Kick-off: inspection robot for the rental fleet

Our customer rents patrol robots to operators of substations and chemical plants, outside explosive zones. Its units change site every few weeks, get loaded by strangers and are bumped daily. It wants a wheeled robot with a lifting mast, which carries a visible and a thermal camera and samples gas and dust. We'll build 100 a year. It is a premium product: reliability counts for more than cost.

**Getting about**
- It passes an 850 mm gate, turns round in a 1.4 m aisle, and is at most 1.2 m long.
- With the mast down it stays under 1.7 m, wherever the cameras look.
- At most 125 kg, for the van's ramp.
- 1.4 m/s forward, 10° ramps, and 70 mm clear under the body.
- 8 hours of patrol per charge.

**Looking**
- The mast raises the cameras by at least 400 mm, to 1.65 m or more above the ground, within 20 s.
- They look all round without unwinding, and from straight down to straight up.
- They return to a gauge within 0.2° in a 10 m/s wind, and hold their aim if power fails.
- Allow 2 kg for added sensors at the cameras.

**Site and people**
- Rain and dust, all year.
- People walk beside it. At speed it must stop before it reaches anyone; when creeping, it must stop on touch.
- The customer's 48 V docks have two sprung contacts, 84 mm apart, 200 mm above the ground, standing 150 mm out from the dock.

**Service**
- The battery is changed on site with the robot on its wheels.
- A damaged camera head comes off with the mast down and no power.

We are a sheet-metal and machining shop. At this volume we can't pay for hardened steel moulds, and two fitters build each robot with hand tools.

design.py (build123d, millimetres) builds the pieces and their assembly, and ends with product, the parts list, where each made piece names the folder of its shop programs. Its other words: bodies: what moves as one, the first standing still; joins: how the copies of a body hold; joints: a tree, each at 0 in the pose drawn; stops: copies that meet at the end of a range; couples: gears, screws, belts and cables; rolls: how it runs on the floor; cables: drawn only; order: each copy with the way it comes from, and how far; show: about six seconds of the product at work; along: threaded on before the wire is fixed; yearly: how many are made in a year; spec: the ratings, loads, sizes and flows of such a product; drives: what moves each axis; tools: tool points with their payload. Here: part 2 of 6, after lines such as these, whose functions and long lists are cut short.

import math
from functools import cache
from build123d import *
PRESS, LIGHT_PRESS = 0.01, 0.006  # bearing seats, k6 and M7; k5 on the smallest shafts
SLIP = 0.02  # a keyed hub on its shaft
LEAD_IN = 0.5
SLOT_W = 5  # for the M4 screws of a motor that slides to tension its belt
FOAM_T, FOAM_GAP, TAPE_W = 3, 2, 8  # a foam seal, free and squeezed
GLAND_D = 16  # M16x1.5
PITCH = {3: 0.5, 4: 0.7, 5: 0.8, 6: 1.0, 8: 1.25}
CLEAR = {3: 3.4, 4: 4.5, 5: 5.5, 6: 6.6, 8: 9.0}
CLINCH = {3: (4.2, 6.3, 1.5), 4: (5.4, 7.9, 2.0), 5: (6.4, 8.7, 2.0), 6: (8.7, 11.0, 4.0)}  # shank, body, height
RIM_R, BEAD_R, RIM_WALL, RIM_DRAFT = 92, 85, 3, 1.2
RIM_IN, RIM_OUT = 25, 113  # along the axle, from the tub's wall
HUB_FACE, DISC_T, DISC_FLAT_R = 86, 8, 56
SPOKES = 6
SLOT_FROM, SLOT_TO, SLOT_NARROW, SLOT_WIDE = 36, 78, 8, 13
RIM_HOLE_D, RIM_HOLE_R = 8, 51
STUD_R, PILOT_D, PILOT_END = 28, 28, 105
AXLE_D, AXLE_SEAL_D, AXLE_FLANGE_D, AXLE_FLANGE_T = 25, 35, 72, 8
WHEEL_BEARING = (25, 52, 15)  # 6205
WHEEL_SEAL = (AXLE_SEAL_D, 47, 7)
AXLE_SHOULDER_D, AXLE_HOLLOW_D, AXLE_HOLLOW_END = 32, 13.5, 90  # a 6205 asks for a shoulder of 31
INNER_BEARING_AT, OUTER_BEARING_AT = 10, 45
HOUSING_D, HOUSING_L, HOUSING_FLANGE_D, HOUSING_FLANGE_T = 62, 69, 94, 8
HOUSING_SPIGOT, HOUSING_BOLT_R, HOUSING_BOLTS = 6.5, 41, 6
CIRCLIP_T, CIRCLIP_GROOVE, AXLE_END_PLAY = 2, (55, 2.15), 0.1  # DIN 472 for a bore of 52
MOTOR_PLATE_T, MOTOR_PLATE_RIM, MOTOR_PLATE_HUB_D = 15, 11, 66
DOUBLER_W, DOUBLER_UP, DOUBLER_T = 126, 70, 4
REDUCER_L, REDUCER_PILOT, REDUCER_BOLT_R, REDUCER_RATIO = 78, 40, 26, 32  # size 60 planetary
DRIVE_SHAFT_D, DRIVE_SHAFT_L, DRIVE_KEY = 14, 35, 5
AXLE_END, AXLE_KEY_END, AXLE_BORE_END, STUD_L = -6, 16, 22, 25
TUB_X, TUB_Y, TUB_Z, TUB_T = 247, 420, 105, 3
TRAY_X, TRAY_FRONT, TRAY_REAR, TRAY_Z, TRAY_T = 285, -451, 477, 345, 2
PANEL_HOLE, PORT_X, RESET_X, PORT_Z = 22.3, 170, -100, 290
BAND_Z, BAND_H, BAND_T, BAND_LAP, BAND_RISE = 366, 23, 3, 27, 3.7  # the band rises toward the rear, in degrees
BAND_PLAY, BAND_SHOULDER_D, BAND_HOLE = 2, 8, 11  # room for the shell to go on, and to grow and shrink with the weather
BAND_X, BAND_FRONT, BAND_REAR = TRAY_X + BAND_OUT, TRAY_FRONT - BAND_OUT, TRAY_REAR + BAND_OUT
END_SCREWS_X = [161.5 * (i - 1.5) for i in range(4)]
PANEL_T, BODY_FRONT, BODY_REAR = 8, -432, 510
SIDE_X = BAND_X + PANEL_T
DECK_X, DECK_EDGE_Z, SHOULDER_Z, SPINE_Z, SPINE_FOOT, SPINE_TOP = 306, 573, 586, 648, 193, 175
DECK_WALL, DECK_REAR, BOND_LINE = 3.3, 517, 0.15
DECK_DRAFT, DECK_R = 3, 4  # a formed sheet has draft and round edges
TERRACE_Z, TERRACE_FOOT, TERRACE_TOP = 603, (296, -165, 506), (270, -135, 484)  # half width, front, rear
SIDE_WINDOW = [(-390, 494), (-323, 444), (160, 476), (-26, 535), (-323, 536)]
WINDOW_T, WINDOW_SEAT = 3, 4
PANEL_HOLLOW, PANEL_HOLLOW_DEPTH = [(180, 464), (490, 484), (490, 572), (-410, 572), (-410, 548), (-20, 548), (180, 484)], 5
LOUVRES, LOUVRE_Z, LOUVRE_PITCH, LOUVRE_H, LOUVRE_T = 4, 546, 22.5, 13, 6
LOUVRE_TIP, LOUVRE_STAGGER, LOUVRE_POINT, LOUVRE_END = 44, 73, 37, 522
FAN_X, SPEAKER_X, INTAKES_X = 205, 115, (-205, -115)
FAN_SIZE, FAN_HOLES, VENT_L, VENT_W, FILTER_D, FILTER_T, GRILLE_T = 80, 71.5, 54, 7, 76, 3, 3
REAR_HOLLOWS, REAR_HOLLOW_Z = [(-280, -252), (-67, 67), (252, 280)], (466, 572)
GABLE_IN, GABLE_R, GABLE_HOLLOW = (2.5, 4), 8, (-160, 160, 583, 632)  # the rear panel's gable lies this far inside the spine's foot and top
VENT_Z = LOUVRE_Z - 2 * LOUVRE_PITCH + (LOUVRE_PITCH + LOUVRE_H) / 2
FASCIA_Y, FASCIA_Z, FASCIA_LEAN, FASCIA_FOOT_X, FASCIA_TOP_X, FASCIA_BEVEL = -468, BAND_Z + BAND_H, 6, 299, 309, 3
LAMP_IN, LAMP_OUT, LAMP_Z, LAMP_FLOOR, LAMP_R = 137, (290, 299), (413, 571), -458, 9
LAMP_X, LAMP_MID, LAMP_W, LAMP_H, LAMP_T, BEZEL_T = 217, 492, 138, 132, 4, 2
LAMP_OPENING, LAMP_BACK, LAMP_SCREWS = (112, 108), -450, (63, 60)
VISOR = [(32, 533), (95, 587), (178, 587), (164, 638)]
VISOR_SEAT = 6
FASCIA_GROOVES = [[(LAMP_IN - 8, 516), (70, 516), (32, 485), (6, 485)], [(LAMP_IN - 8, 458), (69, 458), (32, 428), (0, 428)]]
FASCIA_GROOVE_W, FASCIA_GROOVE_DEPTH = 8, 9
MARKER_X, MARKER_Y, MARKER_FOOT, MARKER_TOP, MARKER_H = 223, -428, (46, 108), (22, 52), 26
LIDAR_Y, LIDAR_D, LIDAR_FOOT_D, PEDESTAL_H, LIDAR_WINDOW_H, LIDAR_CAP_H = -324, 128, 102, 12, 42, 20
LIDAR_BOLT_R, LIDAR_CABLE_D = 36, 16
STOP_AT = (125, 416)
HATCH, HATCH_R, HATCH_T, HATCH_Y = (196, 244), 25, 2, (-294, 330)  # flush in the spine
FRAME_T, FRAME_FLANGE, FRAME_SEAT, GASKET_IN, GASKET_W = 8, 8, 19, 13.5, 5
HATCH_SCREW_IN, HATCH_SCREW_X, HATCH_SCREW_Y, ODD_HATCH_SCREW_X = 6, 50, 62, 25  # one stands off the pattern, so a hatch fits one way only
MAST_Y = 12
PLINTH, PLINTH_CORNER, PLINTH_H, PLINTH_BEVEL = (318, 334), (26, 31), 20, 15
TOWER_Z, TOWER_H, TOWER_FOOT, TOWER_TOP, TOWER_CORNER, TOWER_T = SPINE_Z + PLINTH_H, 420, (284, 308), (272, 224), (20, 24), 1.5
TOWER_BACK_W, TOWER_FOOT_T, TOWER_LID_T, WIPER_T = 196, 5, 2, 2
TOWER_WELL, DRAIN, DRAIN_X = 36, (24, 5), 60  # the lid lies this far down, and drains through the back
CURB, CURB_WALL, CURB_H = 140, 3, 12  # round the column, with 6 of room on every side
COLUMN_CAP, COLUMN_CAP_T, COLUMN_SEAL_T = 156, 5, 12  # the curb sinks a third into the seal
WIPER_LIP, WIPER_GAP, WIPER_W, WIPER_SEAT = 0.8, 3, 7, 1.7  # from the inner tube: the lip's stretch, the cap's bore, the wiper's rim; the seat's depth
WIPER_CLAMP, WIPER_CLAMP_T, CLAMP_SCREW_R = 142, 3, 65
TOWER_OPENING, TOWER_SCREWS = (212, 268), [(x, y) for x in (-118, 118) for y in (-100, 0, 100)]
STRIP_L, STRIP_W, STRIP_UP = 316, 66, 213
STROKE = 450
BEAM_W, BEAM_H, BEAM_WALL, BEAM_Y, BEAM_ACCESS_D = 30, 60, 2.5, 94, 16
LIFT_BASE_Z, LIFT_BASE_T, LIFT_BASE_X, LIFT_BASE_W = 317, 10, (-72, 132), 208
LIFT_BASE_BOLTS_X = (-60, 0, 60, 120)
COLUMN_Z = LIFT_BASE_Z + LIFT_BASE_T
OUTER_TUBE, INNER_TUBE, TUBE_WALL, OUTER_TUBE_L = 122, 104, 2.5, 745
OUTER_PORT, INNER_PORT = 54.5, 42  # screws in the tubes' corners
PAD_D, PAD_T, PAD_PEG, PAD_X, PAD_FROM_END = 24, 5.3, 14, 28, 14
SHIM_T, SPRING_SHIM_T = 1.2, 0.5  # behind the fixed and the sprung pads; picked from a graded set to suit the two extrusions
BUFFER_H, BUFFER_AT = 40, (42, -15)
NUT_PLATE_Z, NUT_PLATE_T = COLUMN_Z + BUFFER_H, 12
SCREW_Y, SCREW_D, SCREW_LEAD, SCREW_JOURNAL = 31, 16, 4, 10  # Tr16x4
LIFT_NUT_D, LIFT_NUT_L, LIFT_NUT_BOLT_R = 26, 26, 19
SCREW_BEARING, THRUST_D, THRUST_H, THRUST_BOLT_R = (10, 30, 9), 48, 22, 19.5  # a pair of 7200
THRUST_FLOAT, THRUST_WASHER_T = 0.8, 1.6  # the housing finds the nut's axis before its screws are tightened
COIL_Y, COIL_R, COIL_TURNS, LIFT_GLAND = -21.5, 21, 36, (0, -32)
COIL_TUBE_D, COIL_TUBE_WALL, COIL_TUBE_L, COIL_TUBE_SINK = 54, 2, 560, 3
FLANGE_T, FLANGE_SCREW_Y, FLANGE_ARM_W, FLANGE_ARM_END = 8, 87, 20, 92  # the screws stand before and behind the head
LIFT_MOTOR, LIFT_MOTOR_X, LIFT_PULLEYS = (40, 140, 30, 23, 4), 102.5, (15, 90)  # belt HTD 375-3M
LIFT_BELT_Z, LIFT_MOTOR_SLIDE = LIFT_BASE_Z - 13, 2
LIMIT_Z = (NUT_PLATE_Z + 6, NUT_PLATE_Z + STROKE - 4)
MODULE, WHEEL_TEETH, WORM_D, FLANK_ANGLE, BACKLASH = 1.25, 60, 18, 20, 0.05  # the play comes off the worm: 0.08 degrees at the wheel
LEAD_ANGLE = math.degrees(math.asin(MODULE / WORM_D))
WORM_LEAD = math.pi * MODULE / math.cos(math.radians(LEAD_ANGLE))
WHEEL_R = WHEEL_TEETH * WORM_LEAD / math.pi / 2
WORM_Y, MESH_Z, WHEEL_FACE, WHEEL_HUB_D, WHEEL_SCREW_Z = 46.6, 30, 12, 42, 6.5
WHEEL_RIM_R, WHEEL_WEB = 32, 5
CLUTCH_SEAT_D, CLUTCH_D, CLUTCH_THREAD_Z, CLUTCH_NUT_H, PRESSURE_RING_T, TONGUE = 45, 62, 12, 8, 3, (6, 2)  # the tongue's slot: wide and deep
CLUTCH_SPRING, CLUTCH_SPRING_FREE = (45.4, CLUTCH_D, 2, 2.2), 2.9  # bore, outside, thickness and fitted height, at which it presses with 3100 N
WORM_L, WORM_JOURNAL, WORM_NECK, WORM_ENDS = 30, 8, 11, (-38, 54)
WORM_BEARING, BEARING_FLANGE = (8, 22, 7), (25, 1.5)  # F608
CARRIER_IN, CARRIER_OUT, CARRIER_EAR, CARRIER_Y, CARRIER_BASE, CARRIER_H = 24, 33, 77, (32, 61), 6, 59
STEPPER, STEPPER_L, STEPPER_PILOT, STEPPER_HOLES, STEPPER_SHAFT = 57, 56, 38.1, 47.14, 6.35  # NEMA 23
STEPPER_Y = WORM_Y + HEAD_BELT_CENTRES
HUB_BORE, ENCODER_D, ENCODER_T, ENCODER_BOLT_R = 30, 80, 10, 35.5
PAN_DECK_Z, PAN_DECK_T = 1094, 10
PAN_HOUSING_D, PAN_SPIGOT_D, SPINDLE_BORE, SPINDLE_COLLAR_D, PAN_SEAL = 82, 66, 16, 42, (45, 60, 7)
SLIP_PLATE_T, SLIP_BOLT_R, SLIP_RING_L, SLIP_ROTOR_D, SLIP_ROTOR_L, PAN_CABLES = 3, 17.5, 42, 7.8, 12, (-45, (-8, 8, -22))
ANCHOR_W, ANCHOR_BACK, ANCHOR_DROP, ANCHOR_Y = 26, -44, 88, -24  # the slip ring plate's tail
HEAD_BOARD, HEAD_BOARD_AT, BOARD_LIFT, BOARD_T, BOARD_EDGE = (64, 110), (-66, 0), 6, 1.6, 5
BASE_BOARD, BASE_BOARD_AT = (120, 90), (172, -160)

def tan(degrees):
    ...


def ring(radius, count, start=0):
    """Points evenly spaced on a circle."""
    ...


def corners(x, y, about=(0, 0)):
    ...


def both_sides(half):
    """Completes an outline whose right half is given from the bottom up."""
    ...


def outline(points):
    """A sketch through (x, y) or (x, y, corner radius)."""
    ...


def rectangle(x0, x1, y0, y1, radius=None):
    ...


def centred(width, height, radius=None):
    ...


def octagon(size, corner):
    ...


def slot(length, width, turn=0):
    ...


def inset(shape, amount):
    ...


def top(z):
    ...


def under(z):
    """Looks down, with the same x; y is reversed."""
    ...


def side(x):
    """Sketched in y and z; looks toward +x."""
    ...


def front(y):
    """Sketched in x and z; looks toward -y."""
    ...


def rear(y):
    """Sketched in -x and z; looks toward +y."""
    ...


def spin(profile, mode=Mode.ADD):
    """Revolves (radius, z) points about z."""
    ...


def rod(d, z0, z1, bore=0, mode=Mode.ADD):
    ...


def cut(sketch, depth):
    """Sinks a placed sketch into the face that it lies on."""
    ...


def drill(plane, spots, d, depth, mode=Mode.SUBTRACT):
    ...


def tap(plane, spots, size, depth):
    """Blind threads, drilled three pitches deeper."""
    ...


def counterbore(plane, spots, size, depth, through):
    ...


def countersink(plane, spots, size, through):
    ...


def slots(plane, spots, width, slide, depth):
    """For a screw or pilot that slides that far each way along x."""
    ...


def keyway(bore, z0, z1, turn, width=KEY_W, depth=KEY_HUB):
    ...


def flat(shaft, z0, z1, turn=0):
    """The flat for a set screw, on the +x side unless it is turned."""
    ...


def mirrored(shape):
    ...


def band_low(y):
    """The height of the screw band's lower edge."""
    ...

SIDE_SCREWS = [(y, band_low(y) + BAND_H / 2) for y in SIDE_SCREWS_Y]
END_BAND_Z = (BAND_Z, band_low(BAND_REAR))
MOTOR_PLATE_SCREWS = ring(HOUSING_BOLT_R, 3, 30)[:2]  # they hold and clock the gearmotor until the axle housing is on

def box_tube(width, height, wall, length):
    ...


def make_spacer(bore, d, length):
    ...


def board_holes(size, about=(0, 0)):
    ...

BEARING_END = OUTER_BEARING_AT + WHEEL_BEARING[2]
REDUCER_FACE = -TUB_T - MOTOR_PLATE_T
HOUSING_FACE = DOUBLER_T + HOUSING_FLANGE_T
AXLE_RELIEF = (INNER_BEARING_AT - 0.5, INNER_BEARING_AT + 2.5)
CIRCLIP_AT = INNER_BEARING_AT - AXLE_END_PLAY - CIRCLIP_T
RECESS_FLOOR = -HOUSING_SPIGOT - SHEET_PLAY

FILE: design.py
def make_axle_housing():  # its shoulder and its circlip alone place the bearings
    r, seat, seal, flange, c = HOUSING_D / 2, (WHEEL_BEARING[1] - PRESS) / 2, WHEEL_SEAL[1] / 2, HOUSING_FLANGE_D / 2, LEAD_IN
    z0, z1, floor, face = -HOUSING_SPIGOT, HOUSING_L, HOUSING_L - WHEEL_SEAL[2], HOUSING_FACE
    with BuildPart() as part:
        spin([(seat + 1, z0), (r - c, z0), (r - SLIP, z0 + c), (r - SLIP, DOUBLER_T), (flange, DOUBLER_T), (flange, face), (r, face, 1),
              (r, z1 - 1), (r - 1, z1), (seal + c, z1), (seal, z1 - c), (seal, floor), (seat - 4, floor), (seat - 4, BEARING_END),
              (seat, BEARING_END), (seat, z0 + 1)])
        rod(CIRCLIP_GROOVE[0], CIRCLIP_AT, CIRCLIP_AT + CIRCLIP_GROOVE[1], mode=Mode.SUBTRACT)
        drill(top(face), ring(HOUSING_BOLT_R, HOUSING_BOLTS), CLEAR[6], HOUSING_FLANGE_T)
    return part.part


def make_motor_plate():
    r, pilot, recess, c = HOUSING_FLANGE_D / 2, REDUCER_PILOT / 2 + SLIP, HOUSING_D / 2, LEAD_IN
    z0, z1, floor, back, hub = REDUCER_FACE, -TUB_T, RECESS_FLOOR, -TUB_T - MOTOR_PLATE_RIM, MOTOR_PLATE_HUB_D / 2
    with BuildPart() as part:
        spin([(pilot + c, z0), (hub - c, z0), (hub, z0 + c), (hub, back, 1), (r - c, back), (r, back + c), (r, z1 - c), (r - c, z1),
              (recess + c, z1), (recess, z1 - c), (recess, floor), (pilot, floor), (pilot, z0 + c)])
        drill(top(z1), ring(HOUSING_BOLT_R, HOUSING_BOLTS), 6, MOTOR_PLATE_T)
        drill(top(z1), MOTOR_PLATE_SCREWS, 4, MOTOR_PLATE_T)
        counterbore(top(floor), ring(REDUCER_BOLT_R, 4, 45), 5, 5.3, MOTOR_PLATE_T)
    return part.part


def make_axle():
    """Lock nut thread M25x1.5 at the inner end, which is bored and keyed for the reducer."""
    r, land, flange, pilot, c = AXLE_D / 2, AXLE_SEAL_D / 2, AXLE_FLANGE_D / 2, PILOT_D / 2 - SLIP, LEAD_IN
    relief, back, bore = AXLE_RELIEF[0], HUB_FACE - AXLE_FLANGE_T, DRIVE_SHAFT_D / 2 + SLIP / 2
    with BuildPart() as part:
        spin([(bore + c, AXLE_END), (r - 1, AXLE_END), (r, AXLE_END + 1), (r, relief), (r - 1.2, relief), (r - 1.2, AXLE_RELIEF[1]), (r + PRESS / 2, AXLE_RELIEF[1]),
              (r + PRESS / 2, BEARING_END), (AXLE_SHOULDER_D / 2, BEARING_END), (land, BEARING_END + 2.5), (land, back, 3), (flange - c, back), (flange, back + c),
              (flange, HUB_FACE - c), (flange - c, HUB_FACE), (pilot, HUB_FACE), (pilot, PILOT_END - 2), (pilot - 2, PILOT_END), (0, PILOT_END),
              (0, AXLE_HOLLOW_END), (AXLE_HOLLOW_D / 2, AXLE_HOLLOW_END), (AXLE_HOLLOW_D / 2, AXLE_BORE_END), (bore, AXLE_BORE_END), (bore, AXLE_END + c)])
        keyway(DRIVE_SHAFT_D, AXLE_END, AXLE_KEY_END, 0, DRIVE_KEY, 2.3)
        drill(top(HUB_FACE), ring(STUD_R, SPOKES, 30), 6, AXLE_FLANGE_T)
    return part.part


def make_axle_spacer():
    return make_spacer(AXLE_D + 0.2, 32, OUTER_BEARING_AT - INNER_BEARING_AT - WHEEL_BEARING[2])


def rim_inside():
    """The back of the disc and the barrel, which stay as cast."""
    inside, corner = BEAD_R - RIM_WALL, HUB_FACE + 12
    return [(DISC_FLAT_R, HUB_FACE, 20), (inside - (corner - RIM_IN) * tan(RIM_DRAFT), corner, 4), (inside, RIM_IN)]


def rim_profile():
    face, bore, c = HUB_FACE + DISC_T, PILOT_D / 2, LEAD_IN
    return [(bore + c, HUB_FACE), *rim_inside(), (RIM_R, RIM_IN, 1.5), (RIM_R, RIM_IN + RIM_WALL), (BEAD_R, RIM_IN + RIM_WALL), (BEAD_R, RIM_OUT - RIM_WALL),
            (RIM_R, RIM_OUT - RIM_WALL), (RIM_R, RIM_OUT, 1.5), (BEAD_R, RIM_OUT, 4), (DISC_FLAT_R, face, 30), (bore + c, face), (bore, face - c), (bore, HUB_FACE + c)]


def rim_slot():  # its corners are those of a 6 mm cutter
    return outline([(SLOT_FROM, -SLOT_NARROW / 2, 3.2), (SLOT_TO, -SLOT_WIDE / 2, 3.2), (SLOT_TO, SLOT_WIDE / 2, 3.2), (SLOT_FROM, SLOT_NARROW / 2, 3.2)])


def make_rim():
    with BuildPart() as part:
        spin(rim_profile())
        for i in range(SPOKES):
            cut(top(RIM_OUT) * Rot(Z=360 * i / SPOKES) * rim_slot(), RIM_OUT - HUB_FACE)
        drill(top(RIM_OUT), ring(RIM_HOLE_R, SPOKES, 30), RIM_HOLE_D, RIM_OUT - HUB_FACE)
        drill(top(RIM_OUT), ring(STUD_R, SPOKES, 30), CLEAR[6], RIM_OUT - HUB_FACE)
    return part.part


# ================================================================ body: routed and formed ABS, bonded into one shell
PANEL_TOP = SHOULDER_Z - DECK_WALL
SILL_Z = END_BAND_Z[1] + BAND_H


def make_side_band():
    step = band_low(BODY_FRONT) + BAND_H + BAND_LAP
    with BuildPart() as part:
        extrude(outline([(BAND_FRONT, BAND_Z), (BAND_REAR, END_BAND_Z[1]), (BAND_REAR, SILL_Z + BAND_LAP), (BODY_FRONT, step),
                         (BODY_FRONT, FASCIA_Z), (BAND_FRONT, FASCIA_Z)]), BAND_T)
        drill(top(BAND_T), SIDE_SCREWS[:2] + SIDE_SCREWS[3:], BAND_HOLE, BAND_T)
        cut(top(BAND_T) * Pos(*SIDE_SCREWS[2]) * slot(BAND_HOLE, BAND_SHOULDER_D + 0.3, 90), BAND_T)  # the middle screw places the shell lengthwise
    return part.part


def make_end_band():
    with BuildPart() as part:
        extrude(rectangle(BAND_T - BAND_X, BAND_X - BAND_T, 0, BAND_H), BAND_T)
        drill(top(BAND_T), [(x, BAND_H / 2) for x in END_SCREWS_X], BAND_HOLE, BAND_T)
    return part.part


def side_window(less=0):
    return inset(outline([(*p, 3.5 + less) for p in SIDE_WINDOW]), less) if less else outline([(*p, 3.5) for p in SIDE_WINDOW])


@cache
def make_left_panel():
    low = lambda y: band_low(y) + BAND_H
    with BuildPart() as part:
        extrude(side(0) * outline([(BODY_FRONT, low(BODY_FRONT)), (BODY_REAR, low(BODY_REAR), 3), (BODY_REAR, PANEL_TOP), (BODY_FRONT, PANEL_TOP)]), PANEL_T)
        cut(side(PANEL_T) * side_window(), WINDOW_SEAT)
        cut(side(PANEL_T) * side_window(8), PANEL_T)
        extrude(side(0) * outline([(*p, 9) for p in PANEL_HOLLOW]), PANEL_HOLLOW_DEPTH, mode=Mode.SUBTRACT)
    return part.part


def make_right_panel():
    return mirrored(make_left_panel())


def make_side_window():
    with BuildPart() as part:
        extrude(inset(side_window(), 0.3), WINDOW_T)
    return part.part


def make_louvre(row):
    """A side louvre bar, counted from the top."""
    z, tip = LOUVRE_Z - row * LOUVRE_PITCH, LOUVRE_TIP + row * LOUVRE_STAGGER
    with BuildPart() as part:
        extrude(outline([(tip + LOUVRE_POINT, z), (LOUVRE_END, z, 2), (LOUVRE_END, z + LOUVRE_H, 2), (tip, z + LOUVRE_H, 0.5)]), LOUVRE_T)
    return part.part


def make_rear_louvre():
    with BuildPart() as part:
        extrude(rectangle(-SIDE_X, SIDE_X, 0, LOUVRE_H), LOUVRE_T)
    return part.part


VENTS_X = (SPEAKER_X, FAN_X, *INTAKES_X)
REAR_SCREWS = [spot for x in VENTS_X for spot in corners(FAN_HOLES / 2, FAN_HOLES / 2, (x, VENT_Z))]
FILTERS = [(x, VENT_Z) for x in (*INTAKES_X, FAN_X)]


def make_rear_panel():  # vents between the louvre bars, for the fan, the speaker and two intakes
    """Its gable rises into the spine, so that the bond to the deck runs unbroken across the tail."""
    gable = [(SPINE_FOOT - GABLE_IN[0], PANEL_TOP, DECK_R + DECK_WALL), (SPINE_TOP - GABLE_IN[1], SPINE_Z - DECK_WALL - DECK_R, GABLE_R)]
    with BuildPart() as part:
        extrude(outline(both_sides([(BAND_X, SILL_Z + 2), (BAND_X, PANEL_TOP), *gable])), PANEL_T)
        for z in (VENT_Z - LOUVRE_PITCH, VENT_Z, VENT_Z + LOUVRE_PITCH):
            for x in VENTS_X:
                cut(top(PANEL_T) * Pos(x, z) * slot(VENT_L, VENT_W), PANEL_T)
        drill(top(PANEL_T), FILTERS, FILTER_D, FILTER_T)
        drill(top(PANEL_T), REAR_SCREWS, 5, 6.5)  # heat-set inserts M4
        for hollow in REAR_HOLLOWS:
            cut(top(PANEL_T) * rectangle(*hollow, *REAR_HOLLOW_Z, 9), PANEL_HOLLOW_DEPTH)
        cut(top(PANEL_T) * rectangle(*GABLE_HOLLOW, 9), PANEL_HOLLOW_DEPTH)
    return part.part


def make_rear_sill():
    with BuildPart() as part:
        extrude(outline(both_sides([(BAND_X - BAND_T, TRAY_REAR - TRAY_T - BAND_PLAY), (BAND_X - BAND_T, BAND_REAR), (BAND_X, BAND_REAR), (BAND_X, BODY_REAR - PANEL_T)])), PANEL_T)
    return part.part


@cache
def terrace_form(wall=0):
    """The raised field on both shoulders, with a margin that blends it into the deck: the tool's, or a wall further out."""
    (x, y0, y1), grow = TERRACE_FOOT, 0.3 * wall
    with BuildPart() as part:
        loft([top(z - DECK_WALL + wall) * rectangle(1 - a - grow, a - 1 + grow, b - grow, c + grow, 10 + grow)
              for z, (a, b, c) in ((SHOULDER_Z, TERRACE_FOOT), (TERRACE_Z, TERRACE_TOP))], ruled=True)
        fillet(part.edges().group_by(Axis.Z)[-1], DECK_R + wall)
        extrude(top(PANEL_TOP + wall) * rectangle(-x - 2, x + 2, y0 - 3, y1 + 3), -3)
        fillet(part.faces().filter_by(Plane.XY).sort_by(Axis.Z)[1].inner_wires()[0].edges(), DECK_R + DECK_WALL - wall)
    return part.part


def roof_form(wall=0):
    """Shoulders and spine, running on past the trim lines: the forming tool, or a wall further out."""
    less, low, start, r = DECK_WALL - wall, DECK_EDGE_Z - 10, BODY_FRONT - 20, DECK_R + 0.8 * wall
    edge = lambda z: DECK_X - less - (z - DECK_EDGE_Z) * tan(DECK_DRAFT)
    back = lambda z: DECK_REAR - less - (z - DECK_EDGE_Z) * tan(DECK_DRAFT)
    shoulder = SHOULDER_Z - less
    section = [(edge(low), low), (edge(shoulder), shoulder, r), (SPINE_FOOT - 0.75 * less, shoulder, DECK_R + less), (SPINE_TOP - 0.75 * less, SPINE_Z - less, r)]
    with BuildPart() as part:
        extrude(front(DECK_REAR + 1) * outline(both_sides(section)), DECK_REAR + 1 - start)
        profile = outline([(start, low), (back(low), low), (back(SPINE_Z + 1), SPINE_Z + 1), (start + 8, SPINE_Z + 1)])
        extrude(side(0) * profile, DECK_X + 1, both=True, mode=Mode.INTERSECT)
        fillet(part.faces().sort_by(Axis.Y)[-1].edges().sort_by(Axis.Z)[1:], r - 0.3)
    return part.part


DECK_SCREWS = [(x, y + MAST_Y) for x, y in TOWER_SCREWS]
LIDAR_SCREWS = [(x, y + LIDAR_Y) for x, y in ring(LIDAR_BOLT_R, 3, 90)]
HATCH_SCREWS = [*corners(HATCH[0] / 2 - HATCH_SCREW_IN, HATCH_SCREW_Y), *corners(HATCH_SCREW_X, HATCH[1] / 2 - HATCH_SCREW_IN)[:3],
                (ODD_HATCH_SCREW_X, HATCH[1] / 2 - HATCH_SCREW_IN)]


def hatch_outline(less=0):
    return centred(HATCH[0] - 2 * less, HATCH[1] - 2 * less, HATCH_R - less)


def gasket_band(width):
    with BuildSketch() as sketch:
        add(hatch_outline(GASKET_IN - width / 2))
        add(hatch_outline(GASKET_IN + width / 2), mode=Mode.SUBTRACT)
    return sketch.sketch


def make_deck():
    with BuildPart() as part:
        for outside in (roof_form(DECK_WALL), terrace_form(DECK_WALL)):
            add(outside)
        for inside in (roof_form(), terrace_form()):
            add(inside, mode=Mode.SUBTRACT)
        extrude(top(DECK_EDGE_Z) * rectangle(-DECK_X - 1, DECK_X + 1, BODY_FRONT + BOND_LINE, DECK_REAR + 1), 100, mode=Mode.INTERSECT)
        spine = top(SPINE_Z + 1)
        cut(spine * Pos(0, MAST_Y) * centred(*TOWER_OPENING, 15), 6)
        drill(spine, DECK_SCREWS, CLEAR[5], 6)
        drill(spine, [STOP_AT], PANEL_HOLE, 6)
        for y in HATCH_Y:
            cut(spine * Pos(0, y) * hatch_outline(-0.5), 6)
    return part.part


def make_hatch_frame():  # z = 0 is the hatch's seat; the flange is bonded under the deck
    with BuildPart() as part:
        extrude(hatch_outline(), -FRAME_T)
        extrude(top(-FRAME_T) * hatch_outline(-FRAME_FLANGE), FRAME_T + HATCH_T - DECK_WALL)
        cut(hatch_outline(FRAME_SEAT), FRAME_T)
        cut(gasket_band(GASKET_W + 1), FOAM_GAP)
        drill(top(0), HATCH_SCREWS, 4, 6)  # heat-set inserts M3
    return part.part


def make_hatch_gasket():
    with BuildPart() as part:
        extrude(gasket_band(GASKET_W), FOAM_T)
    return part.part


def hatch_plate():
    with BuildPart() as part:
        extrude(hatch_outline(), HATCH_T)
        countersink(top(HATCH_T), HATCH_SCREWS, 3, HATCH_T)
    return part.part


def make_rear_hatch():  # over the main fuse and the mast's plug; it is lifted by a knob
    with BuildPart() as part:
        add(hatch_plate())
        drill(top(HATCH_T), [(0, 0)], CLEAR[4], HATCH_T)
    return part.part


def make_front_hatch():  # it carries the lidar
    with BuildPart() as part:
        add(hatch_plate())
        drill(top(HATCH_T), [(x, y - HATCH_Y[0]) for x, y in LIDAR_SCREWS], CLEAR[5], HATCH_T)
        drill(top(HATCH_T), [(0, LIDAR_Y - HATCH_Y[0])], LIDAR_CABLE_D, HATCH_T)
    return part.part


FACE = Plane((0, FASCIA_Y, FASCIA_Z), x_dir=(1, 0, 0), z_dir=(0, -1, -tan(FASCIA_LEAN)))  # the fascia's leaning front


def on_face(points):
    """Turns (x, height above the floor) into the coordinates of the leaning front."""
    return [(p[0], (p[1] - FASCIA_Z) / math.cos(math.radians(FASCIA_LEAN)), *p[2:]) for p in points]


def fascia_points():
    return both_sides([(FASCIA_FOOT_X, FASCIA_Z, 8), (FASCIA_TOP_X, SHOULDER_Z, 9), (SPINE_FOOT, SHOULDER_Z, 8.5), (SPINE_TOP, SPINE_Z, 8)])


def lamp_points(hand=1):
    points = [(LAMP_IN, LAMP_Z[0]), (LAMP_OUT[0], LAMP_Z[0]), (LAMP_OUT[1], LAMP_Z[1]), (LAMP_IN, LAMP_Z[1])]
    return [(hand * x, z, LAMP_R) for x, z in points]


def visor_outline():
    return outline(on_face(both_sides([(*p, 4.5) for p in VISOR])))


def groove_paths():
    upper, lower = (on_face(path) for path in FASCIA_GROOVES)
    return [upper, [(-x, z) for x, z in upper], lower[:-1] + [(-x, z) for x, z in lower[-2::-1]]]


def fascia_hollows():
    """The pockets in the fascia's back, each with the y of its floor."""
    whole = [(BAND_X, FASCIA_Z + 8, 9), (BAND_X, SHOULDER_Z - 8, 9), (SPINE_FOOT - 6, SHOULDER_Z - 8, 9), (SPINE_TOP - 6, SPINE_Z - 8, 9)]
    step = lambda z: [(LAMP_IN - 8, z, 9), (LAMP_IN - 8, SPINE_Z - 8, 9)]
    return [(outline(both_sides(points)), LAMP_BACK - depth) for points, depth in ((whole, 0), (step(FASCIA_Z + 8), 8), (step(474), 14), (step(528), 22), (step(584), 28))]


LAMP_BOARD_SCREWS = [spot for x in (-LAMP_X, LAMP_X) for spot in corners(*LAMP_SCREWS, (x, LAMP_MID))]


def make_fascia():
    with BuildPart() as part:
        extrude(front(BODY_FRONT) * outline(fascia_points()), 70)
        split(bisect_by=FACE, keep=Keep.BOTTOM)
        rim = outline(on_face(fascia_points()))
        with BuildPart(mode=Mode.SUBTRACT):
            extrude(FACE * centred(800, 800), -FASCIA_BEVEL - 1)
            loft([FACE.offset(-FASCIA_BEVEL - 1) * inset(rim, -1), FACE * inset(rim, FASCIA_BEVEL)], ruled=True, mode=Mode.SUBTRACT)
        for hand in (1, -1):
            extrude(front(LAMP_FLOOR) * outline(lamp_points(hand)), 50, mode=Mode.SUBTRACT)
            cut(front(LAMP_FLOOR) * Pos(hand * LAMP_X, LAMP_MID) * centred(*LAMP_OPENING, LAMP_R), 10)
        cut(FACE * visor_outline(), VISOR_SEAT)
        for path in groove_paths():
            for a, b in zip(path, path[1:]):
                run = Vector(b) - Vector(a)
                groove = slot(run.length + FASCIA_GROOVE_W, FASCIA_GROOVE_W, math.degrees(math.atan2(run.Y, run.X)))
                cut(FACE * Pos(Vector(a) + run / 2) * groove, FASCIA_GROOVE_DEPTH)
        for pocket, floor in fascia_hollows():
            extrude(front(BODY_FRONT) * pocket, BODY_FRONT - floor, mode=Mode.SUBTRACT)
        drill(front(LAMP_BACK - 6), LAMP_BOARD_SCREWS, 4, 6)  # heat-set inserts M3
    return part.part


def make_visor():
    with BuildPart() as part:
        extrude(inset(visor_outline(), 0.3), WINDOW_T)
    return part.part


def make_lamp_bezel():
    with BuildPart() as part:
        extrude(inset(outline(lamp_points()), 0.3), BEZEL_T)
        cut(top(BEZEL_T) * Pos(LAMP_X, LAMP_MID) * centred(LAMP_W - 12, LAMP_H - 12, 4), BEZEL_T)
    return part.part


def make_diffuser():
    with BuildPart() as part:
        extrude(centred(LAMP_W, LAMP_H, 5), LAMP_T)
    return part.part


def board(size, holes):
    with BuildPart() as part:
        extrude(centred(*size), BOARD_T)
        drill(top(BOARD_T), holes, 3.2, BOARD_T)
    return part.part


LAMP_BOARD = (2 * (LAMP_SCREWS[0] + BOARD_EDGE), 2 * (LAMP_SCREWS[1] + BOARD_EDGE))


def make_lamp_board():
    return board(LAMP_BOARD, board_holes(LAMP_BOARD))


def make_base_board():
    return board(BASE_BOARD, board_holes(BASE_BOARD))


def make_head_board():
    return board(HEAD_BOARD, board_holes(HEAD_BOARD))


def make_marker():
    """The faceted reflector on each front shoulder."""
    with BuildPart() as part:
        loft([octagon(MARKER_FOOT, (14, 22)), top(MARKER_H) * octagon(MARKER_TOP, (3.5, 5.5))], ruled=True)
        loft([centred(MARKER_FOOT[0] - 18, MARKER_FOOT[1] - 44), top(MARKER_H - 4) * centred(MARKER_TOP[0] - 6, MARKER_TOP[1] - 12)], ruled=True, mode=Mode.SUBTRACT)
    return part.part


def make_lidar_pedestal():
    r, bore = LIDAR_FOOT_D / 2, LIDAR_CABLE_D / 2
    with BuildPart() as part:
        spin([(bore, 0), (r + 3, 0), (r + 3, 3), (r, PEDESTAL_H), (bore + 1, PEDESTAL_H), (bore, PEDESTAL_H - 1)])
        drill(top(PEDESTAL_H), ring(LIDAR_BOLT_R, 3, 90), CLEAR[5], PEDESTAL_H)
    return part.part


# ================================================================ tower, about the mast's axis
def plinth_hollows():
    (x0, y0), (x1, y1) = (TOWER_SCREWS[-1][0] + 9, TOWER_OPENING[1] / 2 + 6), (PLINTH[0] / 2 - 11, PLINTH[1] / 2 - 11)
    return [Rot(Z=turn) * hollow for turn in (0, 180) for hollow in (rectangle(x0, x1, 10 - y0, y0 - 10, 6), rectangle(8 - x0, x0 - 8, y0, y1, 6))]


def make_plinth():
    foot = octagon(PLINTH, PLINTH_CORNER)
    with BuildPart() as part:
        extrude(foot, PLINTH_H - PLINTH_BEVEL)
        loft([top(PLINTH_H - PLINTH_BEVEL) * foot, top(PLINTH_H) * inset(foot, PLINTH_BEVEL * tan(30))], ruled=True)
        cut(top(PLINTH_H) * centred(*TOWER_OPENING, 15), PLINTH_H)
        drill(top(PLINTH_H), TOWER_SCREWS, CLEAR[5], PLINTH_H)
        for hollow in plinth_hollows():
            extrude(hollow, PLINTH_H - 4, mode=Mode.SUBTRACT)
    return part.part


def tower_section(z):
    return octagon([a + (b - a) * z / TOWER_H for a, b in zip(TOWER_FOOT, TOWER_TOP)], TOWER_CORNER)


TOWER_LEAN = math.degrees(math.atan((TOWER_FOOT[1] - TOWER_TOP[1]) / 2 / TOWER_H))  # of its front and its back
TOWER_FRONT = Plane((0, -TOWER_FOOT[1] / 2, 0), x_dir=(1, 0, 0), z_dir=(0, -TOWER_H, (TOWER_FOOT[1] - TOWER_TOP[1]) / 2))


def tower_form(less=0):
    """The tower's outside, or what lies that far within it."""
    foot, crown = ([v.center() + (0, 0, z) for v in tower_section(z).wire().vertices()] for z in (0, TOWER_H))
    with BuildPart() as part:
        extrude(centred(*PLINTH), TOWER_H)
        for face in ConvexPolyhedron(foot + crown, mode=Mode.PRIVATE).faces().sort_by(Axis.Z)[1:-1]:
            split(bisect_by=Plane(face).offset(-less), keep=Keep.BOTTOM)
        fillet([e for e in part.edges() if e.length > TOWER_H - 1], 3 * TOWER_T - less)
    return part.part


@cache
def tower_shell():
    with BuildPart() as part:
        add(tower_form())
        add(tower_form(TOWER_T), mode=Mode.SUBTRACT)
    return part.part


def strip_window():
    return TOWER_FRONT.offset(1) * Pos(0, STRIP_UP) * slot(STRIP_L + 0.6, STRIP_W + 0.6, 90)


def make_tower():
    with BuildPart() as part:
        add(tower_shell())
        extrude(rectangle(-TOWER_BACK_W / 2, TOWER_BACK_W / 2, 0, TOWER_FOOT[1]), TOWER_H, mode=Mode.SUBTRACT)
        cut(strip_window(), TOWER_T + 2)
    return part.part


def make_tower_back():
    with BuildPart() as part:
        add(tower_shell())
        extrude(top(0.2) * rectangle(-TOWER_BACK_W / 2, TOWER_BACK_W / 2, 0, TOWER_FOOT[1]), TOWER_H, mode=Mode.INTERSECT)
        for x in (-DRAIN_X, DRAIN_X):
            cut(Rot(Z=180) * TOWER_FRONT.offset(1).location * Pos(x, TOWER_H - TOWER_WELL + DRAIN[1]) * slot(*DRAIN), TOWER_T + 2)
    return part.part


def tower_plate(z):
    with BuildSketch() as sketch:
        add(inset(tower_section(z), TOWER_T + 0.1))
        fillet(sketch.vertices(), 2 * TOWER_T)
    return sketch.sketch

def make_tower_foot():
    with BuildPart() as part:
        extrude(tower_plate(TOWER_FOOT_T), TOWER_FOOT_T)
        cut(top(TOWER_FOOT_T) * centred(*TOWER_OPENING, 15), TOWER_FOOT_T)
        drill(top(TOWER_FOOT_T), TOWER_SCREWS, 5, TOWER_FOOT_T)
    return part.part


def make_tower_lid():
    with BuildPart() as part:
        extrude(tower_plate(TOWER_H - TOWER_WELL), TOWER_LID_T)
        cut(top(TOWER_LID_T) * centred(CURB - 2 * CURB_WALL, CURB - 2 * CURB_WALL, CURB_WALL / 2), TOWER_LID_T)
    return part.part


def make_tower_curb():  # welded all round to the lid; it keeps the well's water from the column and its pad holes
    return box_tube(CURB, CURB, CURB_WALL, CURB_H)


def inner_tube_outline(more=0):
    return inset(octagon((INNER_TUBE, INNER_TUBE), (10, 10)), -more) if more else octagon((INNER_TUBE, INNER_TUBE), (10, 10))


def outer_tube_outline():
    return octagon((OUTER_TUBE, OUTER_TUBE), (4, 4))


def round_mast(gap):
    """An outline that far outside the inner tube, with round corners."""
    with BuildSketch() as sketch:
        add(inner_tube_outline(gap))
        fillet(sketch.vertices(), 6.5)
    return sketch.sketch


COLUMN_TOP = COLUMN_Z + OUTER_TUBE_L
COLUMN_SCREWS, CLAMP_SCREWS = corners(OUTER_PORT, OUTER_PORT), ring(CLAMP_SCREW_R, 4)


def make_column_cap():  # screwed on the outer tube's end once the shell is on; it seats the wiper and roofs the curb
    face = top(COLUMN_CAP_T)
    with BuildPart() as part:
        extrude(centred(COLUMN_CAP, COLUMN_CAP, 8), COLUMN_CAP_T)
        cut(face * round_mast(WIPER_GAP), COLUMN_CAP_T)
        cut(face * round_mast(WIPER_W + 0.2), WIPER_SEAT)
        drill(face, COLUMN_SCREWS, CLEAR[4], COLUMN_CAP_T)
        drill(face, CLAMP_SCREWS, 4, COLUMN_CAP_T)
    return part.part


def make_wiper():  # its rim is squeezed by 15% in the cap's seat, and its lip is stretched onto the inner tube
    with BuildPart() as part:
        extrude(round_mast(WIPER_W), WIPER_T)
        cut(top(WIPER_T) * inner_tube_outline(-WIPER_LIP), WIPER_T)
    return part.part


def make_wiper_clamp():  # eight screws draw it down onto the cap
    with BuildPart() as part:
        extrude(centred(WIPER_CLAMP, WIPER_CLAMP, 20), WIPER_CLAMP_T)
        cut(top(WIPER_CLAMP_T) * round_mast(WIPER_GAP), WIPER_CLAMP_T)
        drill(top(WIPER_CLAMP_T), COLUMN_SCREWS + CLAMP_SCREWS, CLEAR[4], WIPER_CLAMP_T)
    return part.part


def make_column_seal():  # soft closed-cell foam under the cap; it seals on the curb's top, wherever that stands within 5 of the middle
    with BuildPart() as part:
        extrude(centred(COLUMN_CAP, COLUMN_CAP, 8), COLUMN_SEAL_T)
        cut(top(COLUMN_SEAL_T) * centred(OUTER_TUBE + 2, OUTER_TUBE + 2, 4), COLUMN_SEAL_T)
    return part.part


def make_tower_strip():
    """The backlit window in the tower's front: its flange lies behind the sheet."""
    with BuildPart() as part:
        extrude(slot(STRIP_L + 14, STRIP_W + 14, 90), -3)
        extrude(slot(STRIP_L, STRIP_W, 90), TOWER_T)
    return part.part


# ================================================================ lift; only the inner tube shows, when it is raised
LIFT_BASE_BOLTS = [(x, y) for x in LIFT_BASE_BOLTS_X for y in (-BEAM_Y, BEAM_Y)]
THRUST_BOLTS = [(x, y + SCREW_Y) for x, y in ring(THRUST_BOLT_R, 4, 45)]
LIFT_NUT_BOLTS = [(x, y + SCREW_Y) for x, y in ring(LIFT_NUT_BOLT_R, 4, 45)]
LIFT_MOTOR_BOLTS = [(x + LIFT_MOTOR_X, y + SCREW_Y) for x, y in ring(LIFT_MOTOR[3], 4, 45)]
BUFFERS = [(s * BUFFER_AT[0], BUFFER_AT[1]) for s in (-1, 1)]
FLANGE_Z, FLANGE_SCREWS = PAN_DECK_Z - FLANGE_T, corners(INNER_PORT, FLANGE_SCREW_Y)
INNER_TUBE_Z = NUT_PLATE_Z + NUT_PLATE_T
INNER_TUBE_L = FLANGE_Z - INNER_TUBE_Z
BEAM_L = 2 * (TUB_X - TUB_T)
SCREW_FOOT_Z = COLUMN_Z + 2 * SCREW_BEARING[2]
SCREW_TIP_Z = NUT_PLATE_Z + LIFT_NUT_L + STROKE
TUBE_FACES = [Plane((0, 0, 0), x_dir=(-y, x, 0), z_dir=(x, y, 0)) for x, y in ((1, 0), (0, 1), (-1, 0), (0, -1))]


def make_crossmember():  # a box tube welded between the tub's walls; its nuts are clinched through the holes in its underside
    spots = [(x, 0) for x in LIFT_BASE_BOLTS_X]
    with BuildPart() as part:
        add(box_tube(BEAM_W, BEAM_H, BEAM_WALL, BEAM_L))
        drill(top(BEAM_H / 2), spots, CLINCH[6][0], BEAM_WALL)
        drill(under(-BEAM_H / 2), spots, BEAM_ACCESS_D, BEAM_WALL)
    return part.part


def make_lift_base():
    face = top(LIFT_BASE_T)
    with BuildPart() as part:
        extrude(rectangle(*LIFT_BASE_X, -LIFT_BASE_W / 2, LIFT_BASE_W / 2, 6), LIFT_BASE_T)
        for spots, d in ((LIFT_BASE_BOLTS + corners(OUTER_PORT, OUTER_PORT), CLEAR[6]), (THRUST_BOLTS, 4 + 2 * THRUST_FLOAT), (BUFFERS, 6),
                         ([(0, SCREW_Y)], SCREW_BEARING[1] - 5), ([LIFT_GLAND], GLAND_D)):
            drill(face, spots, d, LIFT_BASE_T)
        drill(face, [(0, COIL_Y)], COIL_TUBE_D + 0.2, COIL_TUBE_SINK)
        slots(face, LIFT_MOTOR_BOLTS, SLOT_W, LIFT_MOTOR_SLIDE, LIFT_BASE_T)
        slots(face, [(LIFT_MOTOR_X, SCREW_Y)], LIFT_MOTOR[2] + 0.2, LIFT_MOTOR_SLIDE, LIFT_BASE_T)
        cut(face * rectangle(OUTER_TUBE / 2 + 8, LIFT_BASE_X[1] - 10, 16 - BEAM_Y, SCREW_Y - LIFT_MOTOR[0] / 2 - 10, 8), LIFT_BASE_T)
    return part.part


def tube_bore(size, port):
    """With a boss for a screw in each corner."""
    a, b = size / 2 - TUBE_WALL, port - 6
    return outline(both_sides([(b, -a), (b, -b - 4), (b + 4, -b), (a, -b), (a, b), (b + 4, b), (b, b + 4), (b, a)]))


def outer_tube_section():
    return outer_tube_outline(), tube_bore(OUTER_TUBE, OUTER_PORT)


def inner_tube_section():
    """Its outline, its bore and four screw ports."""
    with BuildSketch() as ports, Locations(*corners(INNER_PORT, INNER_PORT)):
        Circle((6 - PITCH[6]) / 2)
    return inner_tube_outline(), tube_bore(INNER_TUBE, INNER_PORT), *ports.faces()


def make_outer_tube():
    outside, inside = outer_tube_section()
    with BuildPart() as part:
        extrude(outside, OUTER_TUBE_L)
        extrude(inside, OUTER_TUBE_L, mode=Mode.SUBTRACT)
        tap(under(0), COLUMN_SCREWS, 6, 18)
        tap(top(OUTER_TUBE_L), COLUMN_SCREWS, 4, 11)
        for face in TUBE_FACES:
            drill(face.offset(OUTER_TUBE / 2), [(x, OUTER_TUBE_L - PAD_FROM_END) for x in (-PAD_X, PAD_X)], PAD_PEG, TUBE_WALL + 1)
        drill(front(-OUTER_TUBE / 2), [(0, z - COLUMN_Z) for z in LIMIT_Z], 8, TUBE_WALL + 1)  # M8x1
    return part.part


def make_inner_tube():
    outside, *hollows = inner_tube_section()
    with BuildPart() as part:
        extrude(outside, INNER_TUBE_L)
        for hollow in hollows:
            extrude(hollow, INNER_TUBE_L, mode=Mode.SUBTRACT)
        for end in (under(0), top(INNER_TUBE_L)):
            tap(end, corners(INNER_PORT, INNER_PORT), 6, 20)
        for face in TUBE_FACES:
            drill(face.offset(INNER_TUBE / 2), [(x, PAD_FROM_END) for x in (-PAD_X, PAD_X)], PAD_PEG, TUBE_WALL + 1)
    return part.part


def make_guide_pad():  # its peg slides in the tube's wall, so that a spring can push it
    peg, end, r = PAD_PEG / 2 - 0.04, -TUBE_WALL - SHIM_T, PAD_D / 2
    with BuildPart() as part:
        spin([(0, end), (peg - LEAD_IN, end), (peg, end + LEAD_IN), (peg, 0), (r, 0), (r, PAD_T - 1), (r - 1, PAD_T), (0, PAD_T)])
    return part.part


def make_nut_plate():
    with BuildPart() as part:
        extrude(inner_tube_outline(), NUT_PLATE_T)
        for spots, d in ((corners(INNER_PORT, INNER_PORT), CLEAR[6]), (LIFT_NUT_BOLTS, 5), ([(0, SCREW_Y)], LIFT_NUT_D + 0.2), ([(0, COIL_Y)], COIL_TUBE_D + 2)):
            drill(top(NUT_PLATE_T), spots, d, NUT_PLATE_T)
    return part.part


def make_coil_tube():  # stands on the lift base, and keeps the coiled cable from the nut plate and the lead screw
    r, bore = COIL_TUBE_D / 2, COIL_TUBE_D / 2 - COIL_TUBE_WALL
    with BuildPart() as part:
        spin([(bore, 0), (r, 0), (r, COIL_TUBE_L), (r - 0.5, COIL_TUBE_L), (bore, COIL_TUBE_L - 6)])
    return part.part


def make_mast_flange():
    """Four screws in its arms, reached from above through the collar, free the whole pan-tilt head with the mast down and without power.
    Flange and column cap then come off from above too, and the shell lifts over the column."""
    x, rows = PAN_CABLES
    half, inner, outer = OUTER_TUBE / 2, INNER_PORT - FLANGE_ARM_W / 2, INNER_PORT + FLANGE_ARM_W / 2
    arm = [(half, INNER_PORT, 3), (outer, FLANGE_ARM_END, 3), (inner, FLANGE_ARM_END, 3), (inner, half, 6.5)]
    with BuildPart() as part:
        extrude(outline(both_sides([(a, -b, r) for a, b, r in reversed(arm)] + arm)), FLANGE_T)
        drill(top(FLANGE_T), [(0, 0)], PAN_HOUSING_D + 0.1, FLANGE_T)
        cut(top(FLANGE_T) * rectangle(x - 4.5, 0, min(rows) - 6, max(rows) + 6, 4.5), FLANGE_T)
        cut(top(FLANGE_T) * rectangle(-ANCHOR_W / 2 - 4, ANCHOR_W / 2 + 4, ANCHOR_BACK - SLIP_PLATE_T - 2, 0, 4.5), FLANGE_T)  # passes the slip ring plate's tail
        drill(top(FLANGE_T), corners(INNER_PORT, INNER_PORT), CLEAR[6], FLANGE_T)
        drill(top(FLANGE_T), FLANGE_SCREWS, 5, FLANGE_T)
    return part.part


def make_thrust_housing():
    r, seat, depth, c = THRUST_D / 2, (SCREW_BEARING[1] - PRESS) / 2, 2 * SCREW_BEARING[2], LEAD_IN
    with BuildPart() as part:
        spin([(seat + c, 0), (r - c, 0), (r, c), (r, THRUST_H - c), (r - c, THRUST_H), (seat - 2.5, THRUST_H), (seat - 2.5, depth), (seat, depth), (seat, c)])
        tap(under(0), ring(THRUST_BOLT_R, 4, 45), 4, 12)
    return part.part


def make_screw_stop():
    return make_spacer(7, 30, 10)


# ================================================================ worm drive: z is the wheel's axis, the carrier stands on z = 0
WORM_SHOULDER = CARRIER_OUT + BEARING_FLANGE[1] - WORM_BEARING[2]
CLIP_AT, CLIP_T, CLIP_GROOVE = CARRIER_OUT + BEARING_FLANGE[1], 0.7, 6  # DIN 6799
WORM_ROOT, WORM_TIP = WORM_D / 2 - 1.25 * MODULE, WORM_D / 2 + MODULE
WORM_GAP = WORM_LEAD / 2 + BACKLASH - 2.5 * MODULE * tan(FLANK_ANGLE)  # the groove's width at its root
STEPPER_BOLTS = corners(STEPPER_HOLES / 2, STEPPER_HOLES / 2, (STEPPER_Y, MESH_Z))
WEB_Z = (MESH_Z - WHEEL_WEB / 2, MESH_Z + WHEEL_WEB / 2)
CLUTCH_NUT_Z = WEB_Z[0] - PRESSURE_RING_T - CLUTCH_SPRING[3]
CLUTCH_RELIEF, TONGUE_SLOT_END = (CLUTCH_NUT_Z - 2.5, CLUTCH_NUT_Z), WEB_Z[0] + TONGUE[0] / 2 + 0.5


def worm_blank():
    r, groove, neck, c = WORM_JOURNAL / 2, CLIP_GROOVE / 2, WORM_NECK / 2, LEAD_IN
    half = lambda end: [(WORM_TIP, WORM_L / 2 - 2), (neck, WORM_L / 2 + 1.5), (neck, WORM_SHOULDER), (r + LIGHT_PRESS / 2, WORM_SHOULDER),
                        (r + LIGHT_PRESS / 2, CLIP_AT), (groove, CLIP_AT), (groove, CLIP_AT + CLIP_T + 0.05), (r - SLIP / 2, CLIP_AT + CLIP_T + 0.05),
                        (r - SLIP / 2, end - c), (r - c, end), (0, end)]
    with BuildPart() as part:
        spin([(x, -z) for x, z in reversed(half(-WORM_ENDS[0]))] + half(WORM_ENDS[1]))
    return part.part


@cache
def make_worm():  # one start, right hand
    wide = WORM_GAP / 2 + (WORM_TIP + 0.3 - WORM_ROOT) * tan(FLANK_ANGLE)
    groove = Plane.XZ * outline([(WORM_ROOT, -WORM_GAP / 2), (WORM_TIP + 0.3, -wide), (WORM_TIP + 0.3, wide), (WORM_ROOT, WORM_GAP / 2)])
    turn = Solid.sweep(groove.face(), Wire([Edge.make_helix(WORM_LEAD, WORM_LEAD, WORM_D / 2)]), is_frenet=True)
    with BuildPart() as part:
        add(worm_blank())
        for i in range(-5, 5):
            add(Pos(0, 0, i * WORM_LEAD) * turn, mode=Mode.SUBTRACT)
        flat(WORM_JOURNAL, CLIP_AT + 2, WORM_ENDS[1], -90)
    return part.part


def wheel_teeth():
    """The involute outline, with a tooth on +x."""
    base, tip, root = WHEEL_R * math.cos(math.radians(FLANK_ANGLE)), WHEEL_R + 1.5 * MODULE, WHEEL_R - 1.25 * MODULE
    involute = lambda r: math.sqrt(r * r / base / base - 1) - math.acos(base / r)
    half = lambda r: WORM_LEAD / 4 / WHEEL_R + involute(WHEEL_R) - involute(r)
    point = lambda i, r, hand: (r * math.cos(a := 2 * math.pi * i / WHEEL_TEETH + hand * half(r)), r * math.sin(a))
    with BuildSketch() as sketch:
        with BuildLine():
            for i in range(WHEEL_TEETH):
                ThreePointArc(*[point(i, r, -1) for r in (root, WHEEL_R, tip)])
                Line(point(i, tip, -1), point(i, tip, 1))
                ThreePointArc(*[point(i, r, 1) for r in (tip, WHEEL_R, root)])
                Line(point(i, root, 1), point(i + 1, root, -1))
        make_face()
    return sketch.sketch


def round_worm(radius):
    """A circle about the worm's axis, in a plane through the wheel's."""
    with BuildSketch() as sketch, Locations((WORM_Y, MESH_Z)):
        Circle(radius)
    return Plane.XZ * sketch.sketch


@cache
def make_worm_wheel():  # bought; tips and roots follow the throat, and the flanks, which wrap the worm too, are drawn straight
    twist = math.degrees(WHEEL_FACE / 2 * tan(LEAD_ANGLE) / WHEEL_R)
    teeth, z0, z1 = wheel_teeth(), MESH_Z - WHEEL_FACE / 2, MESH_Z + WHEEL_FACE / 2
    with BuildPart() as part:
        loft([top(z0) * Rot(Z=-twist) * teeth, top(z1) * Rot(Z=twist) * teeth], ruled=True)
        revolve(round_worm(WORM_D / 2 - MODULE), Axis.Z, mode=Mode.SUBTRACT)
        with BuildPart():
            rod(2 * WHEEL_R + MODULE, z0, z1)
            revolve(round_worm(WORM_TIP + 0.2 * MODULE), Axis.Z, mode=Mode.SUBTRACT)
        (low, high), bore, c = WEB_Z, CLUTCH_SEAT_D / 2, LEAD_IN
        spin([(0, z0), (WHEEL_RIM_R, z0), (WHEEL_RIM_R, low), (bore + c, low), (bore, low + c), (bore, high - c), (bore + c, high), (WHEEL_RIM_R, high),
              (WHEEL_RIM_R, z1), (0, z1)], Mode.SUBTRACT)
    return part.part


def make_clutch_hub():  # nut thread M45x1.5
    """Keyed to its shaft. The worm wheel's web is clamped against its flange, and slips at 2 faces x 0.12 x 3100 N x 27 = 20 N m."""
    bore, neck, r, flange, end, c = HUB_BORE / 2, WHEEL_HUB_D / 2, CLUTCH_SEAT_D / 2, CLUTCH_D / 2, MESH_Z + WHEEL_FACE / 2, LEAD_IN
    low, high = CLUTCH_RELIEF
    with BuildPart() as part:
        spin([(bore + c, 1), (neck - c, 1), (neck, 1 + c), (neck, CLUTCH_THREAD_Z - 1.5), (r, CLUTCH_THREAD_Z), (r, low), (r - 1.2, low), (r - 1.2, high),
              (r - SLIP, high), (r - SLIP, WEB_Z[1]), (flange, WEB_Z[1]), (flange, end - c), (flange - c, end), (bore + c, end), (bore, end - c), (bore, 1 + c)])
        keyway(HUB_BORE, 0, end, -90)
        cut(rear(r) * slot(2 * TONGUE_SLOT_END, TONGUE[0], 90), TONGUE[1])
        drill(side(neck), [(0, WHEEL_SCREW_Z)], 5, neck)
    return part.part


def make_pressure_ring():  # its tongue turns it with the hub, so that a slipping wheel can't undo the nut
    r, half = CLUTCH_SEAT_D / 2, TONGUE[0] / 2 - 0.2
    with BuildPart() as part:
        rod(CLUTCH_D, 0, PRESSURE_RING_T, CLUTCH_SEAT_D + 0.4)
        extrude(rectangle(-half, half, r - TONGUE[1] + 0.3, r + 2), PRESSURE_RING_T)
    return part.part
